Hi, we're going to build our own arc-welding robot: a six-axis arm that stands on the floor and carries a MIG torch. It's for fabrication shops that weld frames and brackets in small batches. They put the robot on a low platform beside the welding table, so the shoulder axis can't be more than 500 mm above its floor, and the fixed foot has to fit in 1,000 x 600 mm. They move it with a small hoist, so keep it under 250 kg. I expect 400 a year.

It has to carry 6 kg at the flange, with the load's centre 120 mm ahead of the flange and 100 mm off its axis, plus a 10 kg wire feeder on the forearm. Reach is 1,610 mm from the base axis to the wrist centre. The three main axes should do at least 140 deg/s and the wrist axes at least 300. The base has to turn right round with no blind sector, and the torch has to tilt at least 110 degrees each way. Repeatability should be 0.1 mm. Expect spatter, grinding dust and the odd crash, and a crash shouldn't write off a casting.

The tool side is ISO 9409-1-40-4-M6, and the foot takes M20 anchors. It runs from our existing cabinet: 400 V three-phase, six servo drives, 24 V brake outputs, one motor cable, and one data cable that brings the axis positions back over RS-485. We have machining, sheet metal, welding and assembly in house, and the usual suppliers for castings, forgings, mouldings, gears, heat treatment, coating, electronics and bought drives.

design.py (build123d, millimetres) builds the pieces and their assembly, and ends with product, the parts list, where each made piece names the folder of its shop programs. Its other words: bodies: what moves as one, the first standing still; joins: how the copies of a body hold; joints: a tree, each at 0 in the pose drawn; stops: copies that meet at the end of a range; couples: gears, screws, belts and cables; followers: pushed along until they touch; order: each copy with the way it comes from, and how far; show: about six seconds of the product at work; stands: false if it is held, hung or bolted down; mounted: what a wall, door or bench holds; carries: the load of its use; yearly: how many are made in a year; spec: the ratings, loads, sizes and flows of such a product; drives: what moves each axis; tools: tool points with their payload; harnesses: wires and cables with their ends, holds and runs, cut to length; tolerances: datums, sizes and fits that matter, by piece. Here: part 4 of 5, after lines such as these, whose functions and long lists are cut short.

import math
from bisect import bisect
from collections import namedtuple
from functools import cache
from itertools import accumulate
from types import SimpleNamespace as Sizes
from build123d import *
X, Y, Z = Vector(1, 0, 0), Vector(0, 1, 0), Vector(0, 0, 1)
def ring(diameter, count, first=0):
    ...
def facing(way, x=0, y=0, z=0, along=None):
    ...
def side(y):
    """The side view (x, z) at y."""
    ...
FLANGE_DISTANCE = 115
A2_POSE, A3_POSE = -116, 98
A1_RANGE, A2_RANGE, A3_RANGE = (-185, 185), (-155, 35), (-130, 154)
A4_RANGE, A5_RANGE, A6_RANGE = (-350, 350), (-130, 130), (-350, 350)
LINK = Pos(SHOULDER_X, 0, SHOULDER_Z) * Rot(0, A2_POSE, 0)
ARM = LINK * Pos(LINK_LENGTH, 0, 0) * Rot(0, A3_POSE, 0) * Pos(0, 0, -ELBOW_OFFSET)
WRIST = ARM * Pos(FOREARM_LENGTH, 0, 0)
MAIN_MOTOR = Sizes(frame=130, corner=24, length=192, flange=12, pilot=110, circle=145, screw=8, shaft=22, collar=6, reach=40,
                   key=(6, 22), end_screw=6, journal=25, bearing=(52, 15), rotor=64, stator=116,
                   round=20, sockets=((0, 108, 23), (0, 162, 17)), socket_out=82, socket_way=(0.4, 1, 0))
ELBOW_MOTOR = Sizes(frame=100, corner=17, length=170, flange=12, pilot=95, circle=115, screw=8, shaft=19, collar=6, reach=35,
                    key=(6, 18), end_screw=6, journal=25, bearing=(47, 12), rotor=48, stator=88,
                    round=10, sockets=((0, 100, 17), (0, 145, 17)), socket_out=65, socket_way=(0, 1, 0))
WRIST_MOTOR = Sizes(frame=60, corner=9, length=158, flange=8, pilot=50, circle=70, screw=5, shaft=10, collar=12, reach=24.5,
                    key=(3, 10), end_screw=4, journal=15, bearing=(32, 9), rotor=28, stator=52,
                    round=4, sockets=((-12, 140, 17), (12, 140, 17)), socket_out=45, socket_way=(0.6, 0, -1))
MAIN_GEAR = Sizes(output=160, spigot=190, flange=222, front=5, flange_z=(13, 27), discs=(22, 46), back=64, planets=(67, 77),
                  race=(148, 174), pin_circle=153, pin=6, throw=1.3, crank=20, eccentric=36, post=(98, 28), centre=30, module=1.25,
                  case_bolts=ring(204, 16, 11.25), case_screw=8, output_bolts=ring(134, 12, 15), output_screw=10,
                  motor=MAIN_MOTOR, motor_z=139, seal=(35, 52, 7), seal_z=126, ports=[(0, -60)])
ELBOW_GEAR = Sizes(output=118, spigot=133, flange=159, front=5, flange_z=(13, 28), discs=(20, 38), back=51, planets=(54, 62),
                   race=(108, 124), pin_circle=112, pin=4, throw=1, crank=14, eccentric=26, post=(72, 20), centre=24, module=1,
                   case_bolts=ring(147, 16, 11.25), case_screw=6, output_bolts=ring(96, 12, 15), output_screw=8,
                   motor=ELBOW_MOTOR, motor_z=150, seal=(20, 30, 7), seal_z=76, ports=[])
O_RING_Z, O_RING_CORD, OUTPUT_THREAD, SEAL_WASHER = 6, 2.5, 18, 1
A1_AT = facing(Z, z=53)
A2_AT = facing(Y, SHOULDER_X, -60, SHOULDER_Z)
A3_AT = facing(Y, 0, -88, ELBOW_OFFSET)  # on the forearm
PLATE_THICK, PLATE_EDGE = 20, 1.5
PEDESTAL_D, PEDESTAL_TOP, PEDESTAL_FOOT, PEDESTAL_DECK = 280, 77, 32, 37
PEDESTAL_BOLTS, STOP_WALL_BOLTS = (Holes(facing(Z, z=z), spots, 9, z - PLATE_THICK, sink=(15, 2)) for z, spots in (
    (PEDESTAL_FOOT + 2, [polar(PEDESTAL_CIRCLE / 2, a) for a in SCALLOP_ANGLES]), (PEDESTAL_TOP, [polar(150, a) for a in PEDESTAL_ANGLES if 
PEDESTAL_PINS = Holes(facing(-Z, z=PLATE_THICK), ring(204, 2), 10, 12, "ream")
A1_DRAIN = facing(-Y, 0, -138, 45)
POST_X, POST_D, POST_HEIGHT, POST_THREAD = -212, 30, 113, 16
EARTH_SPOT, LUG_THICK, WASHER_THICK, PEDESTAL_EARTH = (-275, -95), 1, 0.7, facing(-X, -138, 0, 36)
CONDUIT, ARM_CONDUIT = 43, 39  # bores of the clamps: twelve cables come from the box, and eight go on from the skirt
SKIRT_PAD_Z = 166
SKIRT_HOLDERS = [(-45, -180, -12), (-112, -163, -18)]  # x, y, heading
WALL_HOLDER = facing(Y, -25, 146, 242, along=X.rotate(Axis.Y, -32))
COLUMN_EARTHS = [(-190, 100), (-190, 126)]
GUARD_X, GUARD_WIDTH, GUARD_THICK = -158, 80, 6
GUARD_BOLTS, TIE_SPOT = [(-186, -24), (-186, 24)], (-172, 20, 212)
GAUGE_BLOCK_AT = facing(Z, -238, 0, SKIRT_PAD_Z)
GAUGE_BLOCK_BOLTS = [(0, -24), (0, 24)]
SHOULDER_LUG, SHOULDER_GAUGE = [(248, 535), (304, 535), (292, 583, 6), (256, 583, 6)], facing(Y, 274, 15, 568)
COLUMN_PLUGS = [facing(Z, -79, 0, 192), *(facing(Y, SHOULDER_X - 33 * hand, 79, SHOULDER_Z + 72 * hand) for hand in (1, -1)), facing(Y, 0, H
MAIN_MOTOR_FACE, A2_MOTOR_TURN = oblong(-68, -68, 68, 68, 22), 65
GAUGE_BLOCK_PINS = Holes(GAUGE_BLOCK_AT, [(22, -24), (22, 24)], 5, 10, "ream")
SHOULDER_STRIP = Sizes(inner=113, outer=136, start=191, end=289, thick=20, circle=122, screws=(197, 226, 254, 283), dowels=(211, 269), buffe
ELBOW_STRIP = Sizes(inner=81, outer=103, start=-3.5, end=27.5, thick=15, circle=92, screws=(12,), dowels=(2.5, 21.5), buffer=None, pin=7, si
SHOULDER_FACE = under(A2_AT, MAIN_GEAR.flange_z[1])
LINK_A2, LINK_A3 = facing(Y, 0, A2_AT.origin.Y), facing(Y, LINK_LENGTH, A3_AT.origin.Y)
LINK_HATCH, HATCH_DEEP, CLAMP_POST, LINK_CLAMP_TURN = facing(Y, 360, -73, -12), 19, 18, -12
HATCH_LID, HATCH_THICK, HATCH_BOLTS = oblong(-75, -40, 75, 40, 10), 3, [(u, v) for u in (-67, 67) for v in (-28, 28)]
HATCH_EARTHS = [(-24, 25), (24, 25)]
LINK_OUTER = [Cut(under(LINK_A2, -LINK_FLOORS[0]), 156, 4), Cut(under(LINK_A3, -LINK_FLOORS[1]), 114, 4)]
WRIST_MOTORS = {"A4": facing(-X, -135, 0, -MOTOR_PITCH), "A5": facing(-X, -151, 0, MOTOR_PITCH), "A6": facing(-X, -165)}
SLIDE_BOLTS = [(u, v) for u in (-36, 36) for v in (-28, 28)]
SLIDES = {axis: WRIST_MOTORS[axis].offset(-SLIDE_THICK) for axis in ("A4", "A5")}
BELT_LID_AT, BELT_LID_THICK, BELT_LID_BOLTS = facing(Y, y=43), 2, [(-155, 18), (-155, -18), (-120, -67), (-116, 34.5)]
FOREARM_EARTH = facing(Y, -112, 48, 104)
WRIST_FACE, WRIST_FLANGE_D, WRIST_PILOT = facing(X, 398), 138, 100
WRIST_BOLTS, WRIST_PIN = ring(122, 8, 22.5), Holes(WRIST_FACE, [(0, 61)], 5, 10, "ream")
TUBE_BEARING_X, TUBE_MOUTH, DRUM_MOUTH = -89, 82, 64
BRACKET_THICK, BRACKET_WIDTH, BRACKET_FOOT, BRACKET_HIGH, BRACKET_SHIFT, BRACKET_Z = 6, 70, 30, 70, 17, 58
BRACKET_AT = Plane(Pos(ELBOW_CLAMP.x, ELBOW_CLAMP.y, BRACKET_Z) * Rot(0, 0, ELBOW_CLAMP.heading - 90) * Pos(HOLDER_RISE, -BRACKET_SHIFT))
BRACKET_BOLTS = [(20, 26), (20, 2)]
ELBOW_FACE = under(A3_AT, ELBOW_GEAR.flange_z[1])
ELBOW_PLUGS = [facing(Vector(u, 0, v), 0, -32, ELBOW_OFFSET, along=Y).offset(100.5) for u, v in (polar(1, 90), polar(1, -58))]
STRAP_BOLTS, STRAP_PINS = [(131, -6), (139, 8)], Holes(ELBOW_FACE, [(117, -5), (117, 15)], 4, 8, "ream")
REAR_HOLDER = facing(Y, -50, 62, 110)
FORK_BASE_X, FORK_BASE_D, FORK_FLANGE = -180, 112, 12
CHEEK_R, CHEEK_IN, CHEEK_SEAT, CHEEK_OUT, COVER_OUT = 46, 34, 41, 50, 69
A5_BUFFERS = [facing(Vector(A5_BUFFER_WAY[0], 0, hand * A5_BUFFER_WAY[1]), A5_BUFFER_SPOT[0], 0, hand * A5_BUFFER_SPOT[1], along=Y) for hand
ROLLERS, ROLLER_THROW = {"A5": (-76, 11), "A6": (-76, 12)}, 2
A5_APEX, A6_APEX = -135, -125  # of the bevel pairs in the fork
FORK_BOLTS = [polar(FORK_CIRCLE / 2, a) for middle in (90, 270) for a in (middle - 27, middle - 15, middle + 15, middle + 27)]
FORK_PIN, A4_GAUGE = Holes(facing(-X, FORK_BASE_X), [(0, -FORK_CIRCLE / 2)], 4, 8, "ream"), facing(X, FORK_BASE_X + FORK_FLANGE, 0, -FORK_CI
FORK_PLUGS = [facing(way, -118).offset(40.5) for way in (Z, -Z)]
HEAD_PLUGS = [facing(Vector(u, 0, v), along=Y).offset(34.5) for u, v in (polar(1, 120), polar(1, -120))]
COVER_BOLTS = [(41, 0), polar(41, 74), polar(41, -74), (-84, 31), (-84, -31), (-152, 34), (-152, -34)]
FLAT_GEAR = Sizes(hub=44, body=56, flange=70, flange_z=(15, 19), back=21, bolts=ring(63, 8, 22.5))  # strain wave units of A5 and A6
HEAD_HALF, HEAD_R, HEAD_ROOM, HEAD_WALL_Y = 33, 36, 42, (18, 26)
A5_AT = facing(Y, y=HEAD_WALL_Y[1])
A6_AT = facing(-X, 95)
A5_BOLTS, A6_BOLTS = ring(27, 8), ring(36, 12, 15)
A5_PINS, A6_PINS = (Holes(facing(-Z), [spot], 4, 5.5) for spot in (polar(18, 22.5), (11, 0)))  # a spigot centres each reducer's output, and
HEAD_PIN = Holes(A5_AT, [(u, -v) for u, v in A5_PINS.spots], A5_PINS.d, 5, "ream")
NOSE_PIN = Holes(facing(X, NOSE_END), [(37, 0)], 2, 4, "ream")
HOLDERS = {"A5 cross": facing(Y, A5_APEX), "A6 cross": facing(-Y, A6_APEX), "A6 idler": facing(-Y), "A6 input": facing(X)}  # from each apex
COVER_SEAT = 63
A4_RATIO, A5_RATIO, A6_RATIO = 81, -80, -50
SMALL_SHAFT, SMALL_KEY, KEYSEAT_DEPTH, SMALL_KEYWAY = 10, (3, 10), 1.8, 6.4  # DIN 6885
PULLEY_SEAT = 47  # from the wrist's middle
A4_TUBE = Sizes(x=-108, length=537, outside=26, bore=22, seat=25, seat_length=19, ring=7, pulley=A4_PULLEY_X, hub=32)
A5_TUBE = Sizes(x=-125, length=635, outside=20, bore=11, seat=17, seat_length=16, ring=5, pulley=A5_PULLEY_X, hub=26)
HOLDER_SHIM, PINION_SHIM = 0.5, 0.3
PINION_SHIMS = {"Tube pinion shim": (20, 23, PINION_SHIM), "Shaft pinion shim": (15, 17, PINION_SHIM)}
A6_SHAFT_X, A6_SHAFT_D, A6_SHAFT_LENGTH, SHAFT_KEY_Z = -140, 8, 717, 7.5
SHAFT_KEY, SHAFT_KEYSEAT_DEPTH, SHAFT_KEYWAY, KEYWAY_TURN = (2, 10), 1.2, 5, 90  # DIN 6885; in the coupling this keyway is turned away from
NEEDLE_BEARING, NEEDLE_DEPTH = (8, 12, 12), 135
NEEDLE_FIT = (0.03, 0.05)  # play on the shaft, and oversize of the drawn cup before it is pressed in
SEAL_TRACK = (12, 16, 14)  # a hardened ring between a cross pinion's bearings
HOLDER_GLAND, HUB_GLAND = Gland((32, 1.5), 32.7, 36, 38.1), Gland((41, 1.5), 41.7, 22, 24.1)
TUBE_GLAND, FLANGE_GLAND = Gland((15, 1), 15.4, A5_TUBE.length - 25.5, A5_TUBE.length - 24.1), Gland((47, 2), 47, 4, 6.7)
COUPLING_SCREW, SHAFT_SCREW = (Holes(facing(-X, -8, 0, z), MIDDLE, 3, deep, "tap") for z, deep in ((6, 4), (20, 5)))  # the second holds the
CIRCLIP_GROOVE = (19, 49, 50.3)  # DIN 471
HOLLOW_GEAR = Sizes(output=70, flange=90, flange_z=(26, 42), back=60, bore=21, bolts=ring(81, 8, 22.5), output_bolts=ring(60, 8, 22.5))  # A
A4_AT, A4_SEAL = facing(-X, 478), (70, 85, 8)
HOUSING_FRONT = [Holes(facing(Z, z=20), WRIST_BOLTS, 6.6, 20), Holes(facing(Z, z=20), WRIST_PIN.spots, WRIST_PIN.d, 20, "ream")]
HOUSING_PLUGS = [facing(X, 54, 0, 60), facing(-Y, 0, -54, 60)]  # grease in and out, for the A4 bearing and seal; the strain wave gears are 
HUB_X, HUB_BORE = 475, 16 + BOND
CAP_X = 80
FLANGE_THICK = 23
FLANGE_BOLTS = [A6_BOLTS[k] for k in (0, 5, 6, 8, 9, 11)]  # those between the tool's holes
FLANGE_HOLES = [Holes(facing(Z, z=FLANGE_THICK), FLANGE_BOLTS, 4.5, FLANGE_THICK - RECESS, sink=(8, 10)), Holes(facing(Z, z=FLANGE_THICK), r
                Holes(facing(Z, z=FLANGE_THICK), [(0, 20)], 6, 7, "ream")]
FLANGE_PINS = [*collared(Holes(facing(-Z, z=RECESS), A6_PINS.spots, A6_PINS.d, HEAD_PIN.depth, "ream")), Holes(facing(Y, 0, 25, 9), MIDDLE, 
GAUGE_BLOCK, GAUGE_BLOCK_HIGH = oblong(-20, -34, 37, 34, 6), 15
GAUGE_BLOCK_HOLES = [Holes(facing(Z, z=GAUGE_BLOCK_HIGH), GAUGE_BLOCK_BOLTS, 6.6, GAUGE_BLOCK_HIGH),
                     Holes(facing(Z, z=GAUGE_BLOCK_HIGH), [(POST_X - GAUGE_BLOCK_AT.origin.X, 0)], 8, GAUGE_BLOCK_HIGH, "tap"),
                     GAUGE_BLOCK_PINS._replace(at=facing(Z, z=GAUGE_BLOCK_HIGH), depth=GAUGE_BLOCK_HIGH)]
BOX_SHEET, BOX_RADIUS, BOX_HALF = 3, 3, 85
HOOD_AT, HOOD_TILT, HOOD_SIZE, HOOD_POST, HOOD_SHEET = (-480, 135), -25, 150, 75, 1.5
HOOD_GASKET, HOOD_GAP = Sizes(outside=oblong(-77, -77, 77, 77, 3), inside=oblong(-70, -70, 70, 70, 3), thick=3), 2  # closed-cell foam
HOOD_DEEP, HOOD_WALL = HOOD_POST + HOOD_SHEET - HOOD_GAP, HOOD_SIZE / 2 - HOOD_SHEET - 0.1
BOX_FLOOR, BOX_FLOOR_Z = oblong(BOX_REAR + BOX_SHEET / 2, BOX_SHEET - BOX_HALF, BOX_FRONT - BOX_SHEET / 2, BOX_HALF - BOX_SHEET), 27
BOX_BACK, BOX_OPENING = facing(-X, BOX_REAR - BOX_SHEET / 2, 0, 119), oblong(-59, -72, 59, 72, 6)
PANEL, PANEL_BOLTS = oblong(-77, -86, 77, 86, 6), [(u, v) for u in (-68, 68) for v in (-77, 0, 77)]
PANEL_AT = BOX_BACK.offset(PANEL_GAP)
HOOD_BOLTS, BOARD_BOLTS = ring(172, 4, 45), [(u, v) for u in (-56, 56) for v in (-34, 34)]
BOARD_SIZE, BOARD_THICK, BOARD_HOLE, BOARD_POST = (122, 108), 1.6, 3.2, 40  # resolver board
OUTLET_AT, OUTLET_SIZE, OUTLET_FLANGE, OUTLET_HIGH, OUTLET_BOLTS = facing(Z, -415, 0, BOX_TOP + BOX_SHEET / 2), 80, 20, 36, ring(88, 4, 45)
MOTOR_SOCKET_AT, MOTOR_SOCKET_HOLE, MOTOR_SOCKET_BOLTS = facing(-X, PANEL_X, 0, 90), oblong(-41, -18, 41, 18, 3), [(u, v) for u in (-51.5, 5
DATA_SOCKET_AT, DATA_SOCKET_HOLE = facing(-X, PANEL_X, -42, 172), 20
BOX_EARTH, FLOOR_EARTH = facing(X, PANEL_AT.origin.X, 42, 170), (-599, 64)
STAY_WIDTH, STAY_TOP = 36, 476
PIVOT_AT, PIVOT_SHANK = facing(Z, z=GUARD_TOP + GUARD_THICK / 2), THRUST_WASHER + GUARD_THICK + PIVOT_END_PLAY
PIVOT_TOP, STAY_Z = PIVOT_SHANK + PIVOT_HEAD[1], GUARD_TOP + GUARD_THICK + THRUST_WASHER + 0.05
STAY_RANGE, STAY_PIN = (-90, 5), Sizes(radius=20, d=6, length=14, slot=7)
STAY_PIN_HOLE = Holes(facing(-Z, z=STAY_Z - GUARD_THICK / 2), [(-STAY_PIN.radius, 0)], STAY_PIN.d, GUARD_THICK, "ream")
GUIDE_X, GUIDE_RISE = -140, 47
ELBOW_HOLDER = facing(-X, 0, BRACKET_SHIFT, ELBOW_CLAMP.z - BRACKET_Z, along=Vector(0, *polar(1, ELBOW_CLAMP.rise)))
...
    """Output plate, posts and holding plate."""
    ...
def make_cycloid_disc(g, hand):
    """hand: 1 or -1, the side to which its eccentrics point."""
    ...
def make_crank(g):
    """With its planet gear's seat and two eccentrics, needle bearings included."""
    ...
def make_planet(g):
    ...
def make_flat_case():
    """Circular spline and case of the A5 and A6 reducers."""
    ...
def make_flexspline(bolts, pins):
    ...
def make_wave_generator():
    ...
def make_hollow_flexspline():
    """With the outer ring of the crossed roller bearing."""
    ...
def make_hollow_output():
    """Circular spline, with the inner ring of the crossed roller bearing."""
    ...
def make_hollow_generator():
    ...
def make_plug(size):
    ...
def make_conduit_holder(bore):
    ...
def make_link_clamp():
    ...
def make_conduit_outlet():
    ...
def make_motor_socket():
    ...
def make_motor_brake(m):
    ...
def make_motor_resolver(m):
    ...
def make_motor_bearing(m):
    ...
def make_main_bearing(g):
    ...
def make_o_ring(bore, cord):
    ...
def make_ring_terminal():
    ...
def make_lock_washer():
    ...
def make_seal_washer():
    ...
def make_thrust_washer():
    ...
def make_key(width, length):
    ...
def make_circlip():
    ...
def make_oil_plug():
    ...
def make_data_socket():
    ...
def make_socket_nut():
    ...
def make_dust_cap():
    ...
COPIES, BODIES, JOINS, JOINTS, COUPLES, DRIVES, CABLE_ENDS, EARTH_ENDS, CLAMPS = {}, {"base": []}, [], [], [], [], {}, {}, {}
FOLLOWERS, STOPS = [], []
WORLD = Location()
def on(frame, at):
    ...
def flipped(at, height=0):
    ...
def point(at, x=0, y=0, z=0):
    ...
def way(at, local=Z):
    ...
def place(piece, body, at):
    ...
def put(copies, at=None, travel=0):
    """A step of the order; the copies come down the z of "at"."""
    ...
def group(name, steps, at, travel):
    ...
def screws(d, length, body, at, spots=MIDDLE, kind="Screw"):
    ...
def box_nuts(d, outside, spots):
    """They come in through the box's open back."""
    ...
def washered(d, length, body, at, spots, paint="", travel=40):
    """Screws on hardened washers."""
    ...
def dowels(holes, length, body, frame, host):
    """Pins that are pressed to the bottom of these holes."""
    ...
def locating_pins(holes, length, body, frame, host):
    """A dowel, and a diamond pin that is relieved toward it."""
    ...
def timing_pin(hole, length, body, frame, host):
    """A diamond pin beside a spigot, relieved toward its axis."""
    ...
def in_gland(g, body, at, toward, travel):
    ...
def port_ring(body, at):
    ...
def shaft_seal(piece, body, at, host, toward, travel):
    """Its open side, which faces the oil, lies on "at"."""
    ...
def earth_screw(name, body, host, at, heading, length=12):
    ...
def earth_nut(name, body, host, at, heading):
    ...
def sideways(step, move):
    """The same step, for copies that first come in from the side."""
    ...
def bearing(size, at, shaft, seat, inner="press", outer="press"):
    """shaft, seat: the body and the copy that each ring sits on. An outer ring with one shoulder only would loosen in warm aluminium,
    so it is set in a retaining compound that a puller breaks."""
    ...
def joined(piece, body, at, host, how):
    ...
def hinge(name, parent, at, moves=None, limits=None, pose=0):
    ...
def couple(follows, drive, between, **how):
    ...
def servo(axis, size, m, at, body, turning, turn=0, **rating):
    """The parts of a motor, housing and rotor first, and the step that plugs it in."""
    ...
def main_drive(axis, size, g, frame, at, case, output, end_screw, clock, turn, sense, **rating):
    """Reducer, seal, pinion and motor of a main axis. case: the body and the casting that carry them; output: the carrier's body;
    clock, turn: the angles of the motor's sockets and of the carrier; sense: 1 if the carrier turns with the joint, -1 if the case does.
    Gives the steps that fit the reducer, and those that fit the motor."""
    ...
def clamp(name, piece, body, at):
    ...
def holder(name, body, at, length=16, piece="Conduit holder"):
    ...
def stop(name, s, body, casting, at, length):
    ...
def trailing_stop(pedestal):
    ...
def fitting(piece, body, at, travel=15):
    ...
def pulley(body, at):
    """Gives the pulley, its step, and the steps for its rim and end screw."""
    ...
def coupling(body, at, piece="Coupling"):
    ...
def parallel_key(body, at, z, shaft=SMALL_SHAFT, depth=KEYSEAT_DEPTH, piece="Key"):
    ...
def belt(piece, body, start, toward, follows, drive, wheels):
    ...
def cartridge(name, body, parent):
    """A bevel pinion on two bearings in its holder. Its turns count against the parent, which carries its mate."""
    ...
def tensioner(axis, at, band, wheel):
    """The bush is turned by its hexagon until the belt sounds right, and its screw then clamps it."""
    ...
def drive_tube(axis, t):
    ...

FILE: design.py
def build_up():
    """Places every copy, from the base out, and gives the order of assembly."""
    up, ahead, behind, across = WORLD, on(ARM, facing(X)), on(ARM, facing(-X)), on(ARM, facing(Y))
    hinge("A1", "base", A1_AT.location, "column", A1_RANGE)
    hinge("A2", "column", A2_AT.location, "link arm", A2_RANGE, A2_POSE)
    hinge("A3", "link arm", on(ARM, A3_AT), "forearm", A3_RANGE, A3_POSE)
    hinge("A4", "forearm", flipped(on(ARM, A4_AT)), "fork", A4_RANGE)
    hinge("A5", "fork", on(WRIST, facing(Y)), "head", A5_RANGE)
    hinge("A6", "head", flipped(on(WRIST, A6_AT)), "flange", A6_RANGE)

    # base and junction box
    plate, pedestal = place("Base plate", "base", WORLD), place("Pedestal", "base", WORLD)
    base = [put(pedestal), locating_pins(PEDESTAL_PINS, 30, "base", WORLD, pedestal), put(plate, flipped(up), 25), screws(8, 25, "base", Pos(0, 0, PEDESTAL_FOOT), PEDESTAL_BOLTS.spots),
            screws(8, 70, "base", Pos(0, 0, PEDESTAL_TOP - 2), STOP_WALL_BOLTS.spots),
            *earth_screw("plate", "base", plate, Pos(*EARTH_SPOT, PLATE_THICK), 20), *earth_screw("pedestal", "base", pedestal, PEDESTAL_EARTH.location, 180),
            fitting("Zero post", "base", Pos(POST_X, 0, PLATE_THICK)), fitting("Drain plug", "base", A1_DRAIN.location), port_ring("base", A1_AT.location), *trailing_stop(pedestal)]
    shell = place("Box shell", "base", WORLD)  # its MIG seams run all round, and are tight
    walls = [(w, joined(f"Box side {name}", "base", WORLD, shell, "weld")) for name, w in (("right", -Y), ("left", Y))]
    floor = joined("Box floor", "base", Pos(0, 0, BOX_FLOOR_Z), shell, "weld")
    JOINS.extend([floor, wall, "weld"] for _, wall in walls)
    far = hood_plane(Y).location
    box = [put(shell), *(put(wall, facing(w).location, 20) for w, wall in walls), put(floor, flipped(up), 15),
           put([place("Board spacer", "base", far * Pos(*spot)) for spot in BOARD_BOLTS], far, 8),
           *(put([place("Hood spacer", "base", hood_plane(w).location * Pos(*spot)) for spot in HOOD_BOLTS], facing(w).location, 8) for w in (-Y, Y)),
           *(step for w in (-Y, Y) for step in box_nuts(5, hood_plane(w), HOOD_BOLTS)),
           *(put(joined("Hood gasket", "base", hood_plane(w).location, wall, "glue"), facing(w).location, 80) for w, wall in walls),
           put(joined("Panel gasket", "base", BOX_BACK.location, shell, "glue"), BOX_BACK.location, 10),
           fitting("Conduit outlet", "base", OUTLET_AT.location), screws(6, 30, "base", OUTLET_AT.offset(OUTLET_FLANGE).location, OUTLET_BOLTS),
           *box_nuts(6, OUTLET_AT, OUTLET_BOLTS)]
    panel, board_at = place("Socket panel", "base", WORLD), flipped(far, BOARD_POST + BOARD_THICK)
    sockets = [put(panel), fitting("Motor socket", "base", MOTOR_SOCKET_AT.location), screws(4, 12, "base", MOTOR_SOCKET_AT.offset(4).location, MOTOR_SOCKET_BOLTS),
               put([place("Nut M4", "base", flipped(MOTOR_SOCKET_AT.location * Pos(*spot), -BOX_SHEET)) for spot in MOTOR_SOCKET_BOLTS], BOX_EARTH.location, 10),
               *earth_screw("panel", "base", panel, flipped(BOX_EARTH.location, -BOX_SHEET), 0, 16),
               *earth_nut("box", "base", panel, BOX_EARTH.location, -90),
               fitting("Data socket", "base", DATA_SOCKET_AT.location), fitting("Socket nut", "base", flipped(DATA_SOCKET_AT.location, -BOX_SHEET)),
               fitting("Dust cap", "base", DATA_SOCKET_AT.offset(22).location)]
    box = [*group("junction box", box, up, 30), screws(6, 16, "base", PLATE_TOP.offset(BOX_SHEET).location, PLATE_HOLES[-1].spots[:-2]),
           put(place("Resolver board", "base", board_at), far, 40), screws(3, 10, "base", flipped(board_at), BOARD_BOLTS),
           *group("socket panel", sockets, PANEL_AT.location, 30), screws(5, 10, "base", PANEL_AT.offset(BOX_SHEET).location, PANEL_BOLTS, "Button screw"),
           *earth_screw("floor", "base", plate, Pos(*FLOOR_EARTH, PLATE_THICK), 90)]
    hoods = [step for w in (-Y, Y) for step in (fitting("Hood", "base", hood_plane(w).offset(HOOD_GAP).location, 80),
                                                screws(5, 10, "base", hood_plane(w).offset(HOOD_GAP + HOOD_DEEP).location, HOOD_BOLTS, "Button screw"))]

    # column
    casting = place("Column", "column", WORLD)
    a1_gear, a1_motor = main_drive("A1", "Main", MAIN_GEAR, WORLD, A1_AT, ("column", casting), "base", 45, 180, 0, -1, rated=770, peak=1900, speed=156)
    a2_gear, a2_motor = main_drive("A2", "Main", MAIN_GEAR, WORLD, A2_AT, ("column", casting), "link arm", 45, A2_MOTOR_TURN, A2_POSE, 1, rated=770, peak=1900, speed=156)
    column = [put(casting), *a1_gear, *group("base", base, flipped(up), 60), screws(10, 30, "base", flipped(up, PEDESTAL_DECK), MAIN_GEAR.output_bolts), *a2_gear,
              *(fitting("Oil plug", "column", at.location) for at in COLUMN_PLUGS), *a1_motor, *a2_motor,
              *stop("Shoulder", SHOULDER_STRIP, "column", casting, SHOULDER_FACE.location, 35)]
    block_top, pivot, stay_end = GAUGE_BLOCK_AT.offset(GAUGE_BLOCK_HIGH).location, PIVOT_AT.location, Pos(GUIDE_X, 0, STAY_TOP)
    guide = place("Guide ring", "stay", on(stay_end, facing(X, z=GUARD_THICK / 2 + GUIDE_RISE)))
    stay = place("Conduit stay", "stay", WORLD)
    stay_pin = dowels(STAY_PIN_HOLE, STAY_PIN.length, "stay", WORLD, stay)
    hinge("stay", "column", Pos(0, 0, STAY_Z), limits=STAY_RANGE)
    STOPS.extend({"joint": "stay", "at": end, "between": [stay_pin["put"][0], "Motor guard-1"]} for end in STAY_RANGE)
    dressing = [locating_pins(GAUGE_BLOCK_PINS, 20, "column", WORLD, casting), fitting("Gauge block", "column", GAUGE_BLOCK_AT.location), screws(6, 25, "column", block_top, GAUGE_BLOCK_BOLTS),
                fitting("Gauge cartridge", "column", block_top * Pos(*GAUGE_BLOCK_HOLES[1].spots[0])), fitting("Gauge cartridge", "column", SHOULDER_GAUGE.location),
                *(step for name, (x, y, heading) in zip(("skirt front", "skirt rear"), SKIRT_HOLDERS)
                  for step in holder(name, "column", Pos(x, y, SKIRT_PAD_Z) * Rot(0, 0, heading))),
                *holder("wall", "column", WALL_HOLDER.location, piece="Wide conduit holder"),
                fitting("Motor guard", "column", WORLD, 120), screws(8, 20, "column", Pos(0, 0, SKIRT_PAD_Z + GUARD_THICK), GUARD_BOLTS),
                fitting("Thrust washer", "column", pivot),
                *group("stay", [put(stay), stay_pin, put(guide, up, 10), fitting("Lock washer", "stay", flipped(stay_end, -GUARD_THICK / 2)),
                                screws(6, 20, "stay", flipped(stay_end, -GUARD_THICK / 2 - WASHER_THICK))], up, 30),
                fitting("Stay pivot", "column", pivot), screws(8, 30, "column", pivot * Pos(0, 0, PIVOT_TOP)),
                sideways(fitting("Lock nut", "column", flipped(pivot, -GUARD_THICK), 14), [0, 120, 0])]

    # link arm
    beam, hatch_at = place("Link arm", "link arm", LINK), on(LINK, LINK_HATCH)
    link = [*group("link arm", [put(beam), port_ring("link arm", on(LINK, LINK_A2))], flipped(across), 40),
            *washered(10, 35, "link arm", on(LINK, LINK_OUTER[0].at), MAIN_GEAR.output_bolts, "painted ")]
    lid, lid_top, inward = place("Hatch lid", "link arm", hatch_at), hatch_at * Pos(0, 0, HATCH_THICK), flipped(hatch_at)
    hatch = [put(lid), screws(6, 12, "link arm", lid_top, HATCH_EARTHS, "Button screw"),
             *(step for name, spot, heading in zip(("link in", "link out"), HATCH_EARTHS, (180, 0))
               for step in earth_nut(name, "link arm", lid, flipped(hatch_at * Pos(*spot)), heading)),
             fitting("Clamp post", "link arm", inward), put(clamp("link", "Link clamp", "link arm", inward * Pos(0, 0, CLAMP_POST) * Rot(0, 0, LINK_CLAMP_TURN)), inward, 15),
             screws(6, 30, "link arm", lid_top, kind="Button screw")]
    hatch = [*group("hatch", hatch, hatch_at, 90), screws(5, 12, "link arm", lid_top, HATCH_BOLTS, "Button screw")]

    # forearm, with the three shafts that drive the wrist
    forearm = place("Forearm", "forearm", ARM)
    a3_gear, a3_motor = main_drive("A3", "Elbow", ELBOW_GEAR, ARM, A3_AT, ("forearm", forearm), "link arm", 75, 90, -A3_POSE, -1, rated=400, peak=1000, speed=156)
    a4, a5 = drive_tube("A4", A4_TUBE), drive_tube("A5", A5_TUBE)
    hinge(a4.body, "forearm", a4.at)
    hinge(a5.body, "fork", on(WRIST, facing(-X, A5_APEX - 35)))  # its motor also makes up for A4's turn
    a4_bearing = bearing("6805", on(ARM, facing(-X, TUBE_BEARING_X)), (a4.body, a4.tube), ("forearm", forearm), outer="glue")
    a5_bearing = bearing("6803", flipped(a5.at, A5_TUBE.seat_length), (a5.body, a5.tube), (a4.body, a4.pulley), outer="glue")
    needles = [put(joined("Needle bearing", a5.body, end * Pos(0, 0, -NEEDLE_DEPTH), a5.tube, "press"), end, NEEDLE_DEPTH + 5)
               for end in (flipped(a5.at), a5.at * Pos(0, 0, A5_TUBE.length))]
    arm = [put(forearm), *a3_gear, *group("A4 tube", [put(a4.tube), put(a4_bearing, behind, 25), put(a4.pulley, behind, 25), *a4.grubs], behind, 620),
           *group("A5 tube", [put(a5.tube), *needles, shaft_seal("Shaft seal", a5.body, flipped(a5.at, A5_TUBE.length - 1), a5.tube, ahead, 10),
                              in_gland(TUBE_GLAND, a5.body, a5.at, ahead, 30), put(a5_bearing, behind, 25), put(a5.pulley, behind, 25), *a5.grubs], behind, 700)]
    motor_bolts = ring(WRIST_MOTOR.circle, 4, 45)
    for axis, tube, rating in (("A4", a4, dict(rated=34, peak=74, speed=343)), ("A5", a5, {"rated": 24, "peak": 51, "speed": 362, "with": "A4"})):
        at, rotor = on(ARM, WRIST_MOTORS[axis]), f"{axis} rotor"
        parts, plugging = servo(axis, "Wrist", WRIST_MOTOR, at, "forearm", rotor, **rating)
        wheel, first, then = pulley(rotor, flipped(at, -WRIST_MOTOR.collar))
        hinge(rotor, "forearm", at)
        band = belt("Motor belt", "forearm", flipped(at, -WRIST_MOTOR.collar), point(ARM), rotor, tube.body, [wheel, tube.pulley])
        slide_at = on(ARM, SLIDES[axis])
        motor = [put(parts), first, *then, put(place("Motor slide", "forearm", slide_at), flipped(at), 35), *washered(5, 14, "forearm", at * Pos(0, 0, WRIST_MOTOR.flange), motor_bolts)]
        arm += [*group(f"{axis} motor", motor, at, 40), {"put": [band], "in_place": "threaded"},  # through the window, with the slide pushed in
                *washered(5, 16, "forearm", at, SLIDE_BOLTS, travel=200), plugging]
    at, shaft_at = on(ARM, WRIST_MOTORS["A6"]), on(ARM, facing(X, A6_SHAFT_X))
    parts, plugging = servo("A6", "Wrist", WRIST_MOTOR, at, "forearm", "A6 shaft", KEYWAY_TURN, **{"rated": 17, "peak": 39, "speed": 659, "with": "A4"})  # and with A5
    hinge("A6 shaft", "fork", on(WRIST, facing(X, A6_APEX + 27)))
    a6_shaft = place("A6 shaft", "A6 shaft", shaft_at)
    coupling_at = flipped(at * Rot(0, 0, KEYWAY_TURN), -WRIST_MOTOR.collar)
    keyed = group("A6 shaft", [put(a6_shaft), parallel_key("A6 shaft", shaft_at, SHAFT_KEY_Z, A6_SHAFT_D, SHAFT_KEYSEAT_DEPTH, "Shaft key")], ahead, 20)
    arm += [*group("A6 motor", [put(parts), *coupling("A6 shaft", coupling_at, "Shaft coupling"), *keyed,
                                fitting("Set screw M3x4", "A6 shaft", on(coupling_at, SHAFT_SCREW.at), 6)], at, 760),
            screws(5, 16, "forearm", at * Pos(0, 0, WRIST_MOTOR.flange), motor_bolts), plugging, fitting("Belt lid", "forearm", on(ARM, BELT_LID_AT)),
            screws(4, 8, "forearm", on(ARM, BELT_LID_AT.offset(BELT_LID_THICK)), BELT_LID_BOLTS, "Button screw")]
    face, bracket = on(ARM, ELBOW_FACE), on(ARM, BRACKET_AT)
    arm += [*(fitting("Oil plug", "forearm", on(ARM, at)) for at in ELBOW_PLUGS), *a3_motor, *stop("Elbow", ELBOW_STRIP, "forearm", forearm, face, 20),
            locating_pins(STRAP_PINS, 16, "forearm", ARM, forearm), timing_pin(WRIST_PIN, 20, "forearm", ARM, forearm),
            *group("A3 gauge", [put(place("Gauge strap", "forearm", face)), fitting("Gauge cartridge", "forearm", flipped(face * Pos(*STRAP_GAUGE)))], face, 20),
            screws(6, 20, "forearm", face * Pos(0, 0, STRAP_THICK), STRAP_BOLTS),
            *group("elbow clamp", [put(place("Elbow bracket", "forearm", bracket)), *holder("elbow", "forearm", on(bracket, ELBOW_HOLDER), 12)], ARM, 40),
            screws(6, 16, "forearm", bracket * Pos(0, 0, BRACKET_THICK), BRACKET_BOLTS), *holder("forearm", "forearm", on(ARM, REAR_HOLDER))]
    arm = [*group("forearm", arm, across, 40), *washered(8, 30, "link arm", on(LINK, LINK_OUTER[1].at), ELBOW_GEAR.output_bolts, "painted ")]

    # wrist housing with the A4 reducer
    housing_at, gear_at, hub_at, apex = on(ARM, WRIST_FACE), on(ARM, A4_AT), on(ARM, facing(X, HUB_X)), on(WRIST, facing(-X, A5_APEX))
    housing, hub, tube_pinion = place("Wrist housing", "forearm", housing_at), place("A4 hub", "fork", hub_at), place("Tube pinion", a5.body, apex)
    unit = [place("A4 flexspline", "forearm", gear_at), place("A4 circular spline", "fork", gear_at), place("A4 wave generator", a4.body, gear_at)]
    couple(a4.body, "A4", [unit[2], unit[1]], ratio=A4_RATIO, unit=True)
    front, rear = (bearing("6804", apex * Pos(0, 0, z), (a5.body, tube_pinion), ("fork", hub), outer="glue") for z in (21, 42))
    geared = [put(tube_pinion), fitting("Tube pinion shim", a5.body, apex * Pos(0, 0, 21 - PINION_SHIM), 36), put(front, behind, 36)]
    circlip = joined("Circlip", a5.body, apex * Pos(0, 0, CIRCLIP_GROOVE[1]), tube_pinion, "snap")
    neck = [put(housing), put(unit, behind, 90), screws(4, 25, "forearm", gear_at * Pos(0, 0, HOLLOW_GEAR.flange_z[1]), HOLLOW_GEAR.bolts),
            put(joined("A4 lip seal", "forearm", housing_at * Pos(0, 0, 68), housing, "press"), ahead, 15),
            *group("A4 hub", [put(hub), in_gland(HUB_GLAND, "fork", hub_at, ahead, 20), shaft_seal("Hub seal", "fork", flipped(hub_at, 30), hub, ahead, 15),
                              *group("A5 pinion", geared, ahead, 36), put(rear, behind, 20), put(circlip, behind, 15)], ahead, 10),
            screws(4, 16, "fork", hub_at * Pos(0, 0, 10), HOLLOW_GEAR.output_bolts),
            *(fitting("Oil plug", "forearm", on(housing_at, at)) for at in HOUSING_PLUGS)]

    # fork and head
    fork, head, apex = place("Fork", "fork", WRIST), place("Head", "head", WRIST), on(WRIST, facing(X, A6_APEX))
    shaft_pinion = place("Shaft pinion", "A6 shaft", apex)
    pair = [put(bearing("6802", apex * Pos(0, 0, z), ("A6 shaft", shaft_pinion), ("fork", fork), outer="glue"), ahead, 15) for z in (22, 27)]
    a5_cross, a6_cross, idler, a6_input = map(cartridge, HOLDERS, ("fork", "fork", "fork", "head"), ("fork", "fork", "head", "head"))
    support = bearing("61807", on(WRIST, facing(Y, y=-HEAD_HALF)), ("fork", idler.holder), ("head", head), inner=None, outer="glue")  # it floats on the holder
    a5_at, a6_at = on(WRIST, A5_AT), on(WRIST, A6_AT)
    a5_unit, a6_unit = ([place(f"{axis} circular spline", case, at), place(f"{axis} flexspline", output, at), place(f"{axis} wave generator", f"{axis} input", at)]
                        for axis, case, output, at in (("A5", "fork", "head", a5_at), ("A6", "head", "flange", a6_at)))
    hinge("A5 input", "fork", a5_at * Pos(0, 0, FLAT_GEAR.back))
    couple("A5 input", "A5", [a5_unit[2], a5_unit[1]], ratio=A5_RATIO, unit=True)
    couple("A6 input", "A6", [a6_unit[2], a6_unit[1]], ratio=A6_RATIO, unit=True)
    couple("A6 idler", "A6 input", [idler.pinion, a6_input.pinion], ratio=-1)
    cap_at, flange_at = on(WRIST, facing(X, CAP_X)), on(WRIST, facing(X, FLANGE_DISTANCE - FLANGE_THICK))
    flange = place("Tool flange", "flange", flange_at)
    wrist = [put(fork), *(fitting("A5 buffer", "fork", on(WRIST, at), 20) for at in A5_BUFFERS), *(fitting("Oil plug", "fork", on(WRIST, at)) for at in FORK_PLUGS),
             sideways(fitting("Gauge cartridge", "fork", on(WRIST, A4_GAUGE), 12), way(ARM, -Z * 30)), timing_pin(FORK_PIN, 16, "fork", WRIST, fork),
             *group("A6 pinion", [put(shaft_pinion), fitting("Shaft pinion shim", "A6 shaft", apex * Pos(0, 0, 22 - PINION_SHIM)), *pair], behind, 95),
             *group("wrist housing", neck, behind, 45)]
    for w, spots in ((Z, FORK_BOLTS[:4]), (-Z, FORK_BOLTS[4:])):
        wrist.append(sideways(screws(5, 25, "fork", on(WRIST, facing(X, FORK_BASE_X + FORK_FLANGE)), spots), way(ARM, w * 30)))
    wrist += [*group("head", [put(head), timing_pin(HEAD_PIN, 10, "head", WRIST, head),
                              shaft_seal("Head seal", "head", on(WRIST, side(-21.5)), head, flipped(across), 15), put(support, flipped(across), 10),
                              *(fitting("Oil plug", "head", on(WRIST, at)) for at in HEAD_PLUGS), dowels(NOSE_PIN, 8, "head", WRIST, head)], ahead, 100),
              put(a5_unit, across, 30), screws(3, 10, "fork", a5_at * Pos(0, 0, FLAT_GEAR.flange_z[1]), FLAT_GEAR.bolts),
              {**screws(4, 10, "head", flipped(a5_at, -4), A5_BOLTS), "travel": 90}, *a5_cross.steps, *a6_cross.steps, *idler.steps, *a6_input.steps,
              put(a6_unit, ahead, 30), fitting("Nose cap", "head", cap_at, 25),
              screws(3, 25, "head", cap_at * Pos(0, 0, 15), FLAT_GEAR.bolts),
              *group("tool flange", [put(flange), timing_pin(FLANGE_PINS[0], 10, "flange", flange_at, flange), in_gland(FLANGE_GLAND, "flange", flange_at, behind, 10)], ahead, 25),
              screws(4, 16, "flange", flange_at * Pos(0, 0, FLANGE_THICK - FLANGE_HOLES[0].sink[1]), FLANGE_BOLTS)]
    closing = []
    for axis, cross, driven, w in (("A5", a5_cross, "A5 input", Y), ("A6", a6_cross, "A6 idler", -Y)):
        start, cover_at = cross.at * Pos(0, 0, PULLEY_SEAT), on(WRIST, facing(w).offset(CHEEK_OUT))
        (a, a_step, a_rim), (b, b_step, b_rim) = pulley(f"{axis} cross", start), pulley(driven, on(WRIST, facing(w).offset(PULLEY_SEAT)))
        band = belt(f"{axis} belt", "fork", start, point(WRIST), f"{axis} cross", driven, [a, b])
        wrist += [a_step, b_step, put(band, start, 15), *a_rim, *b_rim]
        closing += [*tensioner(axis, on(WRIST, facing(w)) * Pos(*ROLLERS[axis], CHEEK_SEAT), band, a), fitting("Fork cover", "fork", cover_at, 25),
                    screws(4, 20, "fork", cover_at * Pos(0, 0, COVER_SEAT - CHEEK_OUT), COVER_BOLTS)]
    couple(a5.body, "A5 cross", [tube_pinion, a5_cross.pinion], ratio=-1)
    couple("A6 shaft", "A6 cross", [shaft_pinion, a6_cross.pinion], ratio=-1)
    # The wrist goes on without its covers: its pulleys and its fork are turned by hand until the three drives slip in, and a straight driver passes the cheeks
    wrist = [*group("wrist", wrist, ahead, 200), screws(6, 30, "forearm", on(housing_at, HOUSING_FRONT[0].at), WRIST_BOLTS, "Painted screw"), *closing]
    bonding = [*(step for name, spot in zip(("column in", "column out"), COLUMN_EARTHS) for step in earth_screw(name, "column", casting, Pos(*spot, SKIRT_PAD_Z), 30)),
               *earth_screw("forearm earth", "forearm", forearm, on(ARM, FOREARM_EARTH), 180)]
    return [*column, *link, *arm, *wrist, *dressing, *bonding, *box, *hatch, *hoods]


ORDER = build_up()

# ================================================================ wiring
# The cabinet holds the six drives, the brake supply and the two-channel stop circuit, which cuts the drives and drops the brakes.
# Rail               Source                     Current             Goes to                           Cable
# 400 V, 3 phases    drives A1, A2, by X30      6 A, peak 18 A      main motors, XM1 and XM2          6 x 1.0 screened
# 400 V, 3 phases    drive A3, by X30           3.2 A, peak 10 A    elbow motor, XM3                  6 x 0.75 screened
# 400 V, 3 phases    drives A4 to A6, by X30    1.4 A, peak 5 A     wrist motors, XM4 to XM6          6 x 0.5 screened
# 24 V brakes        brake output, by X30       0.3 to 0.8 A each   the six holding brakes            two cores of each motor cable
# 24 V logic, RS-485 cabinet, by X31            0.2 A               resolver board, J7                4 x 0.25 screened
# 5 V excitation     resolver board, J1 to J6   30 mA each          resolver and winding sensor, XP   4 x 2 x 0.14 screened
# Earth              cabinet, by X30's frame    none                box, plate, pedestal, each link   2.5 to 6; 4 across A1, A2 and A3
# The motor cables' earth cores and screens end on X30's earth frame. The other screens end on the last pin of their plug, which the board
# takes to the box through its four posts. At the motors every screen is clamped in its plug's shell.
DATA_NETS = ["+24V", "GND", "RS485A", "RS485B", "SHIELD"]
# Motor cables: mm2, diameter, motor and brake amps
MOTOR_CABLES = {**dict.fromkeys((1, 2), ("1.0", 8.8, 6, 0.8)), 3: ("0.75", 8.1, 3.2, 0.6), **dict.fromkeys((4, 5, 6), ("0.5", 7.2, 1.4, 0.3))}
# Contacts for U, V, earth, brake, brake return and W: the M17 insert is 6 + PE; the M23 insert is 3 + PE + 4, and earths its contact 2
POWER_PINS = {"M17 7": ("1", "2", "PE", "4", "5", "3"), "M23 8": ("1", "4", "2", "A", "B", "3")}
HOSE, ARM_HOSE = "conduit 32", "conduit 29"


def resolver_nets(axis):
    return [*(f"{name}{axis}" for name in ("SIN", "SINLO", "COS", "COSLO", "EXC", "EXCLO", "TEMP")), "GND", "SHIELD"]


def axis_cables(axis):
    size, across, amps, brake = MOTOR_CABLES[axis]
    cores = [(f"U{axis}", "black", amps), (f"V{axis}", "brown", amps), ("PE", "green-yellow", 0), (f"BRAKE{axis}", "red", brake),
             (f"BRAKE0V{axis}", "blue", brake), (f"W{axis}", "grey", amps)]
    colours = ("white", "brown", "green", "yellow", "grey", "pink", "blue", "red", "black")
    contacts, pins = iter(range(5 * axis - 4, 5 * axis + 1)), POWER_PINS[CABLE_ENDS[f"XM{axis}"]["by"]]
    return [{"kind": f"6x{size} screened robot cable", "d": across, "from": "X30", "to": f"XM{axis}",
             "cores": [*([net, f"PE{axis}" if net == "PE" else str(next(contacts)), pin, colour, load] for pin, (net, colour, load) in zip(pins, cores)),
                       ["SHIELD", f"S{axis}", "shell", "black", 0]]},
            {"kind": "4x2x0.14 screened robot cable", "d": 4.4, "from": f"J{axis}", "to": f"XP{axis}",
             "cores": [[net, str(pin), "shell" if net == "SHIELD" else str(pin), colour, 0.03] for pin, (net, colour) in enumerate(zip(resolver_nets(axis), colours), 1)]}]


def breakout(frame, spot, along):
    return {"at": point(frame, *spot), "along": way(frame, Vector(along).normalized())}


def led(frame, *spots):
    return [point(frame, *spot) for spot in spots]


X30_PINS = {**{str(k + 1): (6 * (k // 3) - 27, 7 * (k % 3) - 7) for k in range(30)}, "PE": (0, 14),
            **{f"{row}{axis}": (11 * axis - 38.5, v) for row, v in (("PE", 14), ("S", -14)) for axis in MOTOR_CABLES}}
BONDS = [("X30.PE", "column in.1"), ("column out.1", "link in.1"), ("link out.1", "forearm earth.1")]
HARNESSES = [
    {"name": "Axis cables", "after": "@junction box",
     "ends": {"X30": {"on": "Motor socket-1", "by": "ferrule", "at": point(MOTOR_SOCKET_AT.location, z=-12), "out": [1, 0, 0], "amps": 16,
                      "pins": {pin: point(MOTOR_SOCKET_AT.location, *spot, -12) for pin, spot in X30_PINS.items()}},
              **{name: EARTH_ENDS[name] for name in ("column in", "column out", "link in", "link out", "forearm earth")},
              **{f"J{axis}": {"board": "Resolver board-1", "ref": f"J{axis}", "keyed": "marked with its axis", "fitted_in_place": True} for axis in MOTOR_CABLES}, **CABLE_ENDS},
     "holds": {**CLAMPS, "link": {**CLAMPS["link"], "after": "@hatch"}, "outlet": {"by": "Conduit outlet-1", "at": point(OUTLET_AT.location, z=OUTLET_HIGH / 2), "along": [0, 0, 1]},
               "box": breakout(WORLD, (OUTLET_AT.origin.X, 0, 205), Z), "board": breakout(WORLD, (-462, 30, 140), (-0.3, 1, 0)),
               "column": breakout(WORLD, (-112, 173, 203), (-1, -0.25, -0.25)), "guard": {"tie": "Motor guard-1", **breakout(WORLD, TIE_SPOT, -Y)},
               "wrist": breakout(ARM, (-106, 101, 102), (-1, 0.1, -0.3))},

     "runs": [{"via": ["X30", 240, [-470, 8, 92], [-425, 2, 140], "box"], "cover": "ties"}, ["board", 96, "box"], ["box", 51, "outlet"],
              *([f"J{axis}", length, "board"] for axis, length in zip(MOTOR_CABLES, (110, 100, 105, 115, 110, 120))),
              {"via": ["outlet", 1280, [-428, 10, 325], [-460, 35, 385], [-475, 60, 450], [-463, 85, 510], [-414, 85, 554], [-350, 70, 560], [-282, 50, 548], [-209, 20, 530],
                       [GUIDE_X, 0, 520], [-65, -5, 530], [5, 25, 522], [55, 90, 474], [95, 165, 405], [110, 215, 335], [55, 205, 278], "wall"], "cover": HOSE},
              ["wall", 96, "column"], {"via": ["column", 190, [-172, 110, 205], "guard"], "cover": "ties"},
              {"via": ["guard", 225, [-180, -100, 205], "skirt rear"], "cover": "ties"},
              *(["column", 560, [-165, 170, 235], [-150, 190, 295], [-60, y, 290], [60, y + 10, 240], [150, y + 10, 245], end] for end, y in (("XM2", 225), ("XP2", 240))),
              ["guard", 320, [-180, -90, 215], [-160, -160, 245], [-138, -135, 296], "XM1"], ["guard", 270, [-175, -70, 235], [-145, -125, 300], [-126, -110, 350], "XP1"],
              {"via": ["skirt rear", 69, "skirt front"], "cover": ARM_HOSE},
              {"via": ["skirt front", 866, [36, -196, 201], [126, -206, 196], [212, -212, 212], [276, -210, 266], [300, -190, 345], [274, -150, 425],
                       *led(LINK, (150, -124, 10), (260, -124, 4)), "link"], "cover": ARM_HOSE},
              {"via": ["link", 832, *led(LINK, (441, -124, -18), (523, -124, -9), (602, -144, -1)),
                       *led(ARM, (5, -185, 55), (35, -235, 140), (95, -265, 185), (155, -245, 165), (190, -175, 120), (185, -99, 96)), "elbow"], "cover": ARM_HOSE},
              {"via": ["elbow", 257, *led(ARM, (106, -8, 119), (82, 38, 128), (49, 78, 124), (2, 97, 114)), "forearm"], "cover": ARM_HOSE},
              ["forearm", 57, "wrist"], ["column", 110, "column in"], ["column", 90, "column out"],
              ["link", 130, "link in"], ["link", 130, "link out"], ["wrist", 62, "forearm earth"],
              *(["wrist", length, *led(ARM, (-185, y - 20, 55), (-165, y, -20)), end] for end, y, length in (("XM3", 162, 285), ("XP3", 200, 310))),
              *(["wrist", length, end] for end, length in dict(XM4=230, XP4=255, XM5=125, XP5=120, XM6=170, XP6=190).items())],
     "wires": [["PE", *ends, "4 mm2 flex green-yellow"] for ends in BONDS],
     "cables": [cable for axis in MOTOR_CABLES for cable in axis_cables(axis)]},
    {"name": "Data lead", "after": "@junction box",
     "ends": {"X31": {"on": "Data socket-1", "by": "solder", "at": point(DATA_SOCKET_AT.location, z=-10), "out": [1, 0, 0], "row": [0, 1, 0], "pitch": 3},
              "J7": {"board": "Resolver board-1", "ref": "J7"}},
     "runs": [["X31", 210, "J7"]],
     "cables": [{"kind": "4x0.25 screened cable", "d": 5.3, "from": "X31", "to": "J7",
                 "cores": [[net, str(pin), str(pin), colour, 0.2] for pin, (net, colour) in enumerate(zip(DATA_NETS, ("red", "blue", "white", "green", "black")), 1)]}]},
    {"name": "Box earth", "after": EARTH_ENDS["box"]["drawn"],
     "ends": {"socket": {"on": "Motor socket-1", "by": "ferrule", "at": point(MOTOR_SOCKET_AT.location, 38, 0, -12), "out": [1, 0, 0]}, "box": EARTH_ENDS["box"]},
     "runs": [{"via": ["socket", 101, [-543, 42, 104], [-543, 42, 126], "box"], "dressed": True}],
     "wires": [["PE", "socket.1", "box.1", "2.5 mm2 flex green-yellow"]]},
    {"name": "Plate earth", "after": EARTH_ENDS["floor"]["drawn"],
     "ends": {end: EARTH_ENDS[end] for end in ("panel", "floor")},
     "runs": [{"via": ["panel", 183, [-603, 100, 140], [-601, 112, 70], "floor"], "dressed": True}],
     "wires": [["PE", "panel.1", "floor.1", "6 mm2 flex green-yellow"]]},
    {"name": "Earth lead", "after": EARTH_ENDS["pedestal"]["drawn"],
     "ends": {end: EARTH_ENDS[end] for end in ("plate", "pedestal")},
     "runs": [{"via": ["plate", 170, [-235, -82, 52], [-180, -60, 56], "pedestal"], "dressed": True}],
     "wires": [["PE", "plate.1", "pedestal.1", "6 mm2 flex green-yellow"]]},
]


def copies(piece, shape):
    return [at * shape for at in COPIES[piece]]


if __name__ == "__main__":
    assembly = Compound(children=[
        *copies("Base plate", make_base_plate()),  # Base plate
        *copies("Pedestal", make_pedestal()),  # Pedestal
        *copies("Zero post", make_zero_post()),  # Zero post
        *copies("Box shell", make_box_shell()),  # Box shell
        *copies("Box side right", make_box_side_right()),  # Box side right
        *copies("Box side left", make_box_side_left()),  # Box side left
        *copies("Board spacer", make_spacer(3, 5.5, BOARD_POST)),  # Board spacer
        *copies("Resolver board", make_resolver_board()),  # Resolver board
        *copies("Hood spacer", make_spacer(5, 8, HOOD_POST)),  # Hood spacer
        *copies("Nut M5", make_nut(5)),  # Nut M5
        *copies("Motor socket", make_motor_socket()),  # Motor socket
        *copies("Nut M4", make_nut(4)),  # Nut M4
        *copies("Ring terminal", make_ring_terminal()),  # Ring terminal
        *copies("Lock washer", make_lock_washer()),  # Lock washer
        *copies("Nut M6", make_nut(6)),  # Nut M6
        *copies("Data socket", make_data_socket()),  # Data socket
        *copies("Socket nut", make_socket_nut()),  # Socket nut
        *copies("Dust cap", make_dust_cap()),  # Dust cap
        *copies("Conduit outlet", make_conduit_outlet()),  # Conduit outlet
        *copies("Hood", make_hood()),  # Hood
        *copies("Column", make_column()),  # Column
        *copies("Main reducer pin housing", make_pin_housing(MAIN_GEAR)),  # Main reducer pin housing
        *copies("Main reducer carrier", make_carrier(MAIN_GEAR)),  # Main reducer carrier
        *copies("Main reducer bearing", make_main_bearing(MAIN_GEAR)),  # Main reducer bearing
        *copies("Main reducer front disc", make_cycloid_disc(MAIN_GEAR, 1)),  # Main reducer front disc
        *copies("Main reducer rear disc", make_cycloid_disc(MAIN_GEAR, -1)),  # Main reducer rear disc
        *copies("Main reducer crank", make_crank(MAIN_GEAR)),  # Main reducer crank
        *copies("Main reducer planet", make_planet(MAIN_GEAR)),  # Main reducer planet
        *copies("Main O-ring", make_o_ring(MAIN_GEAR.spigot - 4, O_RING_CORD)),  # Main O-ring
        *copies("Main lip seal", make_lip_seal(*MAIN_GEAR.seal)),  # Main lip seal
        *copies("Main motor housing", make_motor_housing(MAIN_MOTOR)),  # Main motor housing
        *copies("Main motor rotor", make_motor_rotor(MAIN_MOTOR)),  # Main motor rotor
        *copies("Main motor stator", make_motor_stator(MAIN_MOTOR)),  # Main motor stator
        *copies("Main motor brake", make_motor_brake(MAIN_MOTOR)),  # Main motor brake
        *copies("Main motor resolver", make_motor_resolver(MAIN_MOTOR)),  # Main motor resolver
        *copies("Main motor bearing", make_motor_bearing(MAIN_MOTOR)),  # Main motor bearing
        *copies("Plug M23", make_plug(23)),  # Plug M23
        *copies("Plug M17", make_plug(17)),  # Plug M17
        *copies("Main pinion", make_main_pinion()),  # Main pinion
        *copies("Seal washer", make_seal_washer()),  # Seal washer
        *copies("Oil plug", make_oil_plug()),  # Oil plug
        *copies("Shoulder strip", make_shoulder_strip()),  # Shoulder strip
        *copies("Shoulder buffer", make_shoulder_buffer()),  # Shoulder buffer
        *copies("Guide ring", make_guide_ring()),  # Guide ring
        *copies("Gauge block", make_gauge_block()),  # Gauge block
        *copies("Gauge cartridge", make_gauge_cartridge()),  # Gauge cartridge
        *copies("Conduit holder", make_conduit_holder(ARM_CONDUIT)),  # Conduit holder
        *copies("Wide conduit holder", make_conduit_holder(CONDUIT)),  # Wide conduit holder
        *copies("Motor guard", make_motor_guard()),  # Motor guard
        *copies("Thrust washer", make_thrust_washer()),  # Thrust washer
        *copies("Conduit stay", make_conduit_stay()),  # Conduit stay
        *copies("Stay pivot", make_stay_pivot()),  # Stay pivot
        *copies("Lock nut", make_lock_nut()),  # Lock nut
        *copies("Link arm", make_link_arm()),  # Link arm
        *copies("Link clamp", make_link_clamp()),  # Link clamp
        *copies("Forearm", make_forearm()),  # Forearm
        *copies("Elbow reducer pin housing", make_pin_housing(ELBOW_GEAR)),  # Elbow reducer pin housing
        *copies("Elbow reducer carrier", make_carrier(ELBOW_GEAR)),  # Elbow reducer carrier
        *copies("Elbow reducer bearing", make_main_bearing(ELBOW_GEAR)),  # Elbow reducer bearing
        *copies("Elbow reducer front disc", make_cycloid_disc(ELBOW_GEAR, 1)),  # Elbow reducer front disc
        *copies("Elbow reducer rear disc", make_cycloid_disc(ELBOW_GEAR, -1)),  # Elbow reducer rear disc
        *copies("Elbow reducer crank", make_crank(ELBOW_GEAR)),  # Elbow reducer crank
        *copies("Elbow reducer planet", make_planet(ELBOW_GEAR)),  # Elbow reducer planet
        *copies("Elbow O-ring", make_o_ring(ELBOW_GEAR.spigot - 4, O_RING_CORD)),  # Elbow O-ring
        *copies("Elbow lip seal", make_lip_seal(*ELBOW_GEAR.seal)),  # Elbow lip seal
        *copies("Elbow motor housing", make_motor_housing(ELBOW_MOTOR)),  # Elbow motor housing
        *copies("Elbow motor rotor", make_motor_rotor(ELBOW_MOTOR)),  # Elbow motor rotor
        *copies("Elbow motor stator", make_motor_stator(ELBOW_MOTOR)),  # Elbow motor stator
        *copies("Elbow motor brake", make_motor_brake(ELBOW_MOTOR)),  # Elbow motor brake
        *copies("Elbow motor resolver", make_motor_resolver(ELBOW_MOTOR)),  # Elbow motor resolver
        *copies("Elbow motor bearing", make_motor_bearing(ELBOW_MOTOR)),  # Elbow motor bearing
        *copies("Elbow pinion", make_elbow_pinion()),  # Elbow pinion
        *copies("A4 tube", make_a4_tube()),  # A4 tube
        *copies("A4 pulley", make_a4_pulley()),  # A4 pulley
        *copies("A5 tube", make_a5_tube()),  # A5 tube
        *copies("A5 pulley", make_a5_pulley()),  # A5 pulley
        *copies("Bearing 6805 inner ring", make_bearing_ring("6805", False)),  # Bearing 6805 inner ring
        *copies("Bearing 6805 outer ring", make_bearing_ring("6805", True)),  # Bearing 6805 outer ring
        *copies("Bearing 6803 inner ring", make_bearing_ring("6803", False)),  # Bearing 6803 inner ring
        *copies("Bearing 6803 outer ring", make_bearing_ring("6803", True)),  # Bearing 6803 outer ring
        *copies("Wrist motor housing", make_motor_housing(WRIST_MOTOR)),  # Wrist motor housing
        *copies("Wrist motor rotor", make_motor_rotor(WRIST_MOTOR)),  # Wrist motor rotor
        *copies("Wrist motor stator", make_motor_stator(WRIST_MOTOR)),  # Wrist motor stator
        *copies("Wrist motor brake", make_motor_brake(WRIST_MOTOR)),  # Wrist motor brake
        *copies("Wrist motor resolver", make_motor_resolver(WRIST_MOTOR)),  # Wrist motor resolver
        *copies("Wrist motor bearing", make_motor_bearing(WRIST_MOTOR)),  # Wrist motor bearing
        *copies("Pulley", make_pulley()),  # Pulley
        *copies("Pulley rim", make_pulley_rim()),  # Pulley rim
        *copies("Motor belt", make_motor_belt()),  # Motor belt
        *copies("A6 shaft", make_a6_shaft()),  # A6 shaft
        *copies("Key", make_key(*SMALL_KEY)),  # Key
        *copies("Shaft key", make_key(*SHAFT_KEY)),  # Shaft key
        *copies("Coupling", make_coupling()),  # Coupling
        *copies("Elbow strip", make_elbow_strip()),  # Elbow strip
        *copies("Elbow buffer", make_elbow_buffer()),  # Elbow buffer
        *copies("Gauge strap", make_gauge_strap()),  # Gauge strap
        *copies("Elbow bracket", make_elbow_bracket()),  # Elbow bracket
        *copies("Wrist housing", make_wrist_housing()),  # Wrist housing
        *copies("A4 hub", make_a4_hub()),  # A4 hub
        *copies("Tube pinion", make_tube_pinion()),  # Tube pinion
        *copies("A4 flexspline", make_hollow_flexspline()),  # A4 flexspline
        *copies("A4 circular spline", make_hollow_output()),  # A4 circular spline
        *copies("A4 wave generator", make_hollow_generator()),  # A4 wave generator
        *copies("Bearing 6804 inner ring", make_bearing_ring("6804", False)),  # Bearing 6804 inner ring
        *copies("Bearing 6804 outer ring", make_bearing_ring("6804", True)),  # Bearing 6804 outer ring
        *copies("Circlip", make_circlip()),  # Circlip
        *copies("A4 lip seal", make_lip_seal(*A4_SEAL)),  # A4 lip seal
        *copies("Fork", make_fork()),  # Fork
        *copies("Head", make_head()),  # Head
        *copies("Shaft pinion", make_shaft_pinion()),  # Shaft pinion
        *copies("Bearing 6802 inner ring", make_bearing_ring("6802", False)),  # Bearing 6802 inner ring
        *copies("Bearing 6802 outer ring", make_bearing_ring("6802", True)),  # Bearing 6802 outer ring
        *copies("Gear holder", make_gear_holder()),  # Gear holder
        *copies("Holder shim", make_holder_shim()),  # Holder shim
        *copies("Tube pinion shim", make_shim_ring(*PINION_SHIMS["Tube pinion shim"])),  # Tube pinion shim
        *copies("Shaft pinion shim", make_shim_ring(*PINION_SHIMS["Shaft pinion shim"])),  # Shaft pinion shim
        *copies("Cross pinion", make_cross_pinion()),  # Cross pinion
        *copies("Bearing 6901 inner ring", make_bearing_ring("6901", False)),  # Bearing 6901 inner ring
        *copies("Bearing 6901 outer ring", make_bearing_ring("6901", True)),  # Bearing 6901 outer ring
        *copies("Bearing 61807 inner ring", make_bearing_ring("61807", False)),  # Bearing 61807 inner ring
        *copies("Bearing 61807 outer ring", make_bearing_ring("61807", True)),  # Bearing 61807 outer ring
        *copies("A5 circular spline", make_flat_case()),  # A5 circular spline
        *copies("A5 flexspline", make_flexspline(A5_BOLTS, A5_PINS)),  # A5 flexspline
        *copies("A5 wave generator", make_wave_generator()),  # A5 wave generator
        *copies("A6 circular spline", make_flat_case()),  # A6 circular spline
        *copies("A6 flexspline", make_flexspline(A6_BOLTS, A6_PINS)),  # A6 flexspline
        *copies("A6 wave generator", make_wave_generator()),  # A6 wave generator
        *copies("Nose cap", make_nose_cap()),  # Nose cap
        *copies("Tool flange", make_tool_flange()),  # Tool flange
        *copies("A5 belt", make_fork_belt(A5_APEX, ROLLERS["A5"])),  # A5 belt
        *copies("Fork cover", make_fork_cover()),  # Fork cover
        *copies("A6 belt", make_fork_belt(A6_APEX, ROLLERS["A6"])),  # A6 belt
        *copies("Stop slider", make_stop_slider()),  # Stop slider
        *copies("Base buffer", make_base_buffer()),  # Base buffer
        *copies("Box floor", make_box_floor()),  # Box floor
        *copies("Hood gasket", make_hood_gasket()),  # Hood gasket
        *copies("Panel gasket", make_panel_gasket()),  # Panel gasket
        *copies("Socket panel", make_socket_panel()),  # Socket panel
        *copies("Hatch lid", make_hatch_lid()),  # Hatch lid
        *copies("Motor slide", make_motor_slide()),  # Motor slide
        *copies("Belt lid", make_belt_lid()),  # Belt lid
        *copies("Shaft coupling", make_shaft_coupling()),  # Shaft coupling
        *copies("Eccentric bush", make_eccentric_bush()),  # Eccentric bush
        *copies("Drain plug", make_oil_plug()),  # Drain plug
        *copies("Clamp post", make_plain_ring(6.4, 18, CLAMP_POST)),  # Clamp post
        *copies("Needle bearing", make_plain_ring(*NEEDLE_BEARING, *NEEDLE_FIT)),  # Needle bearing
        *copies("Seal track", make_plain_ring(*SEAL_TRACK)),  # Seal track
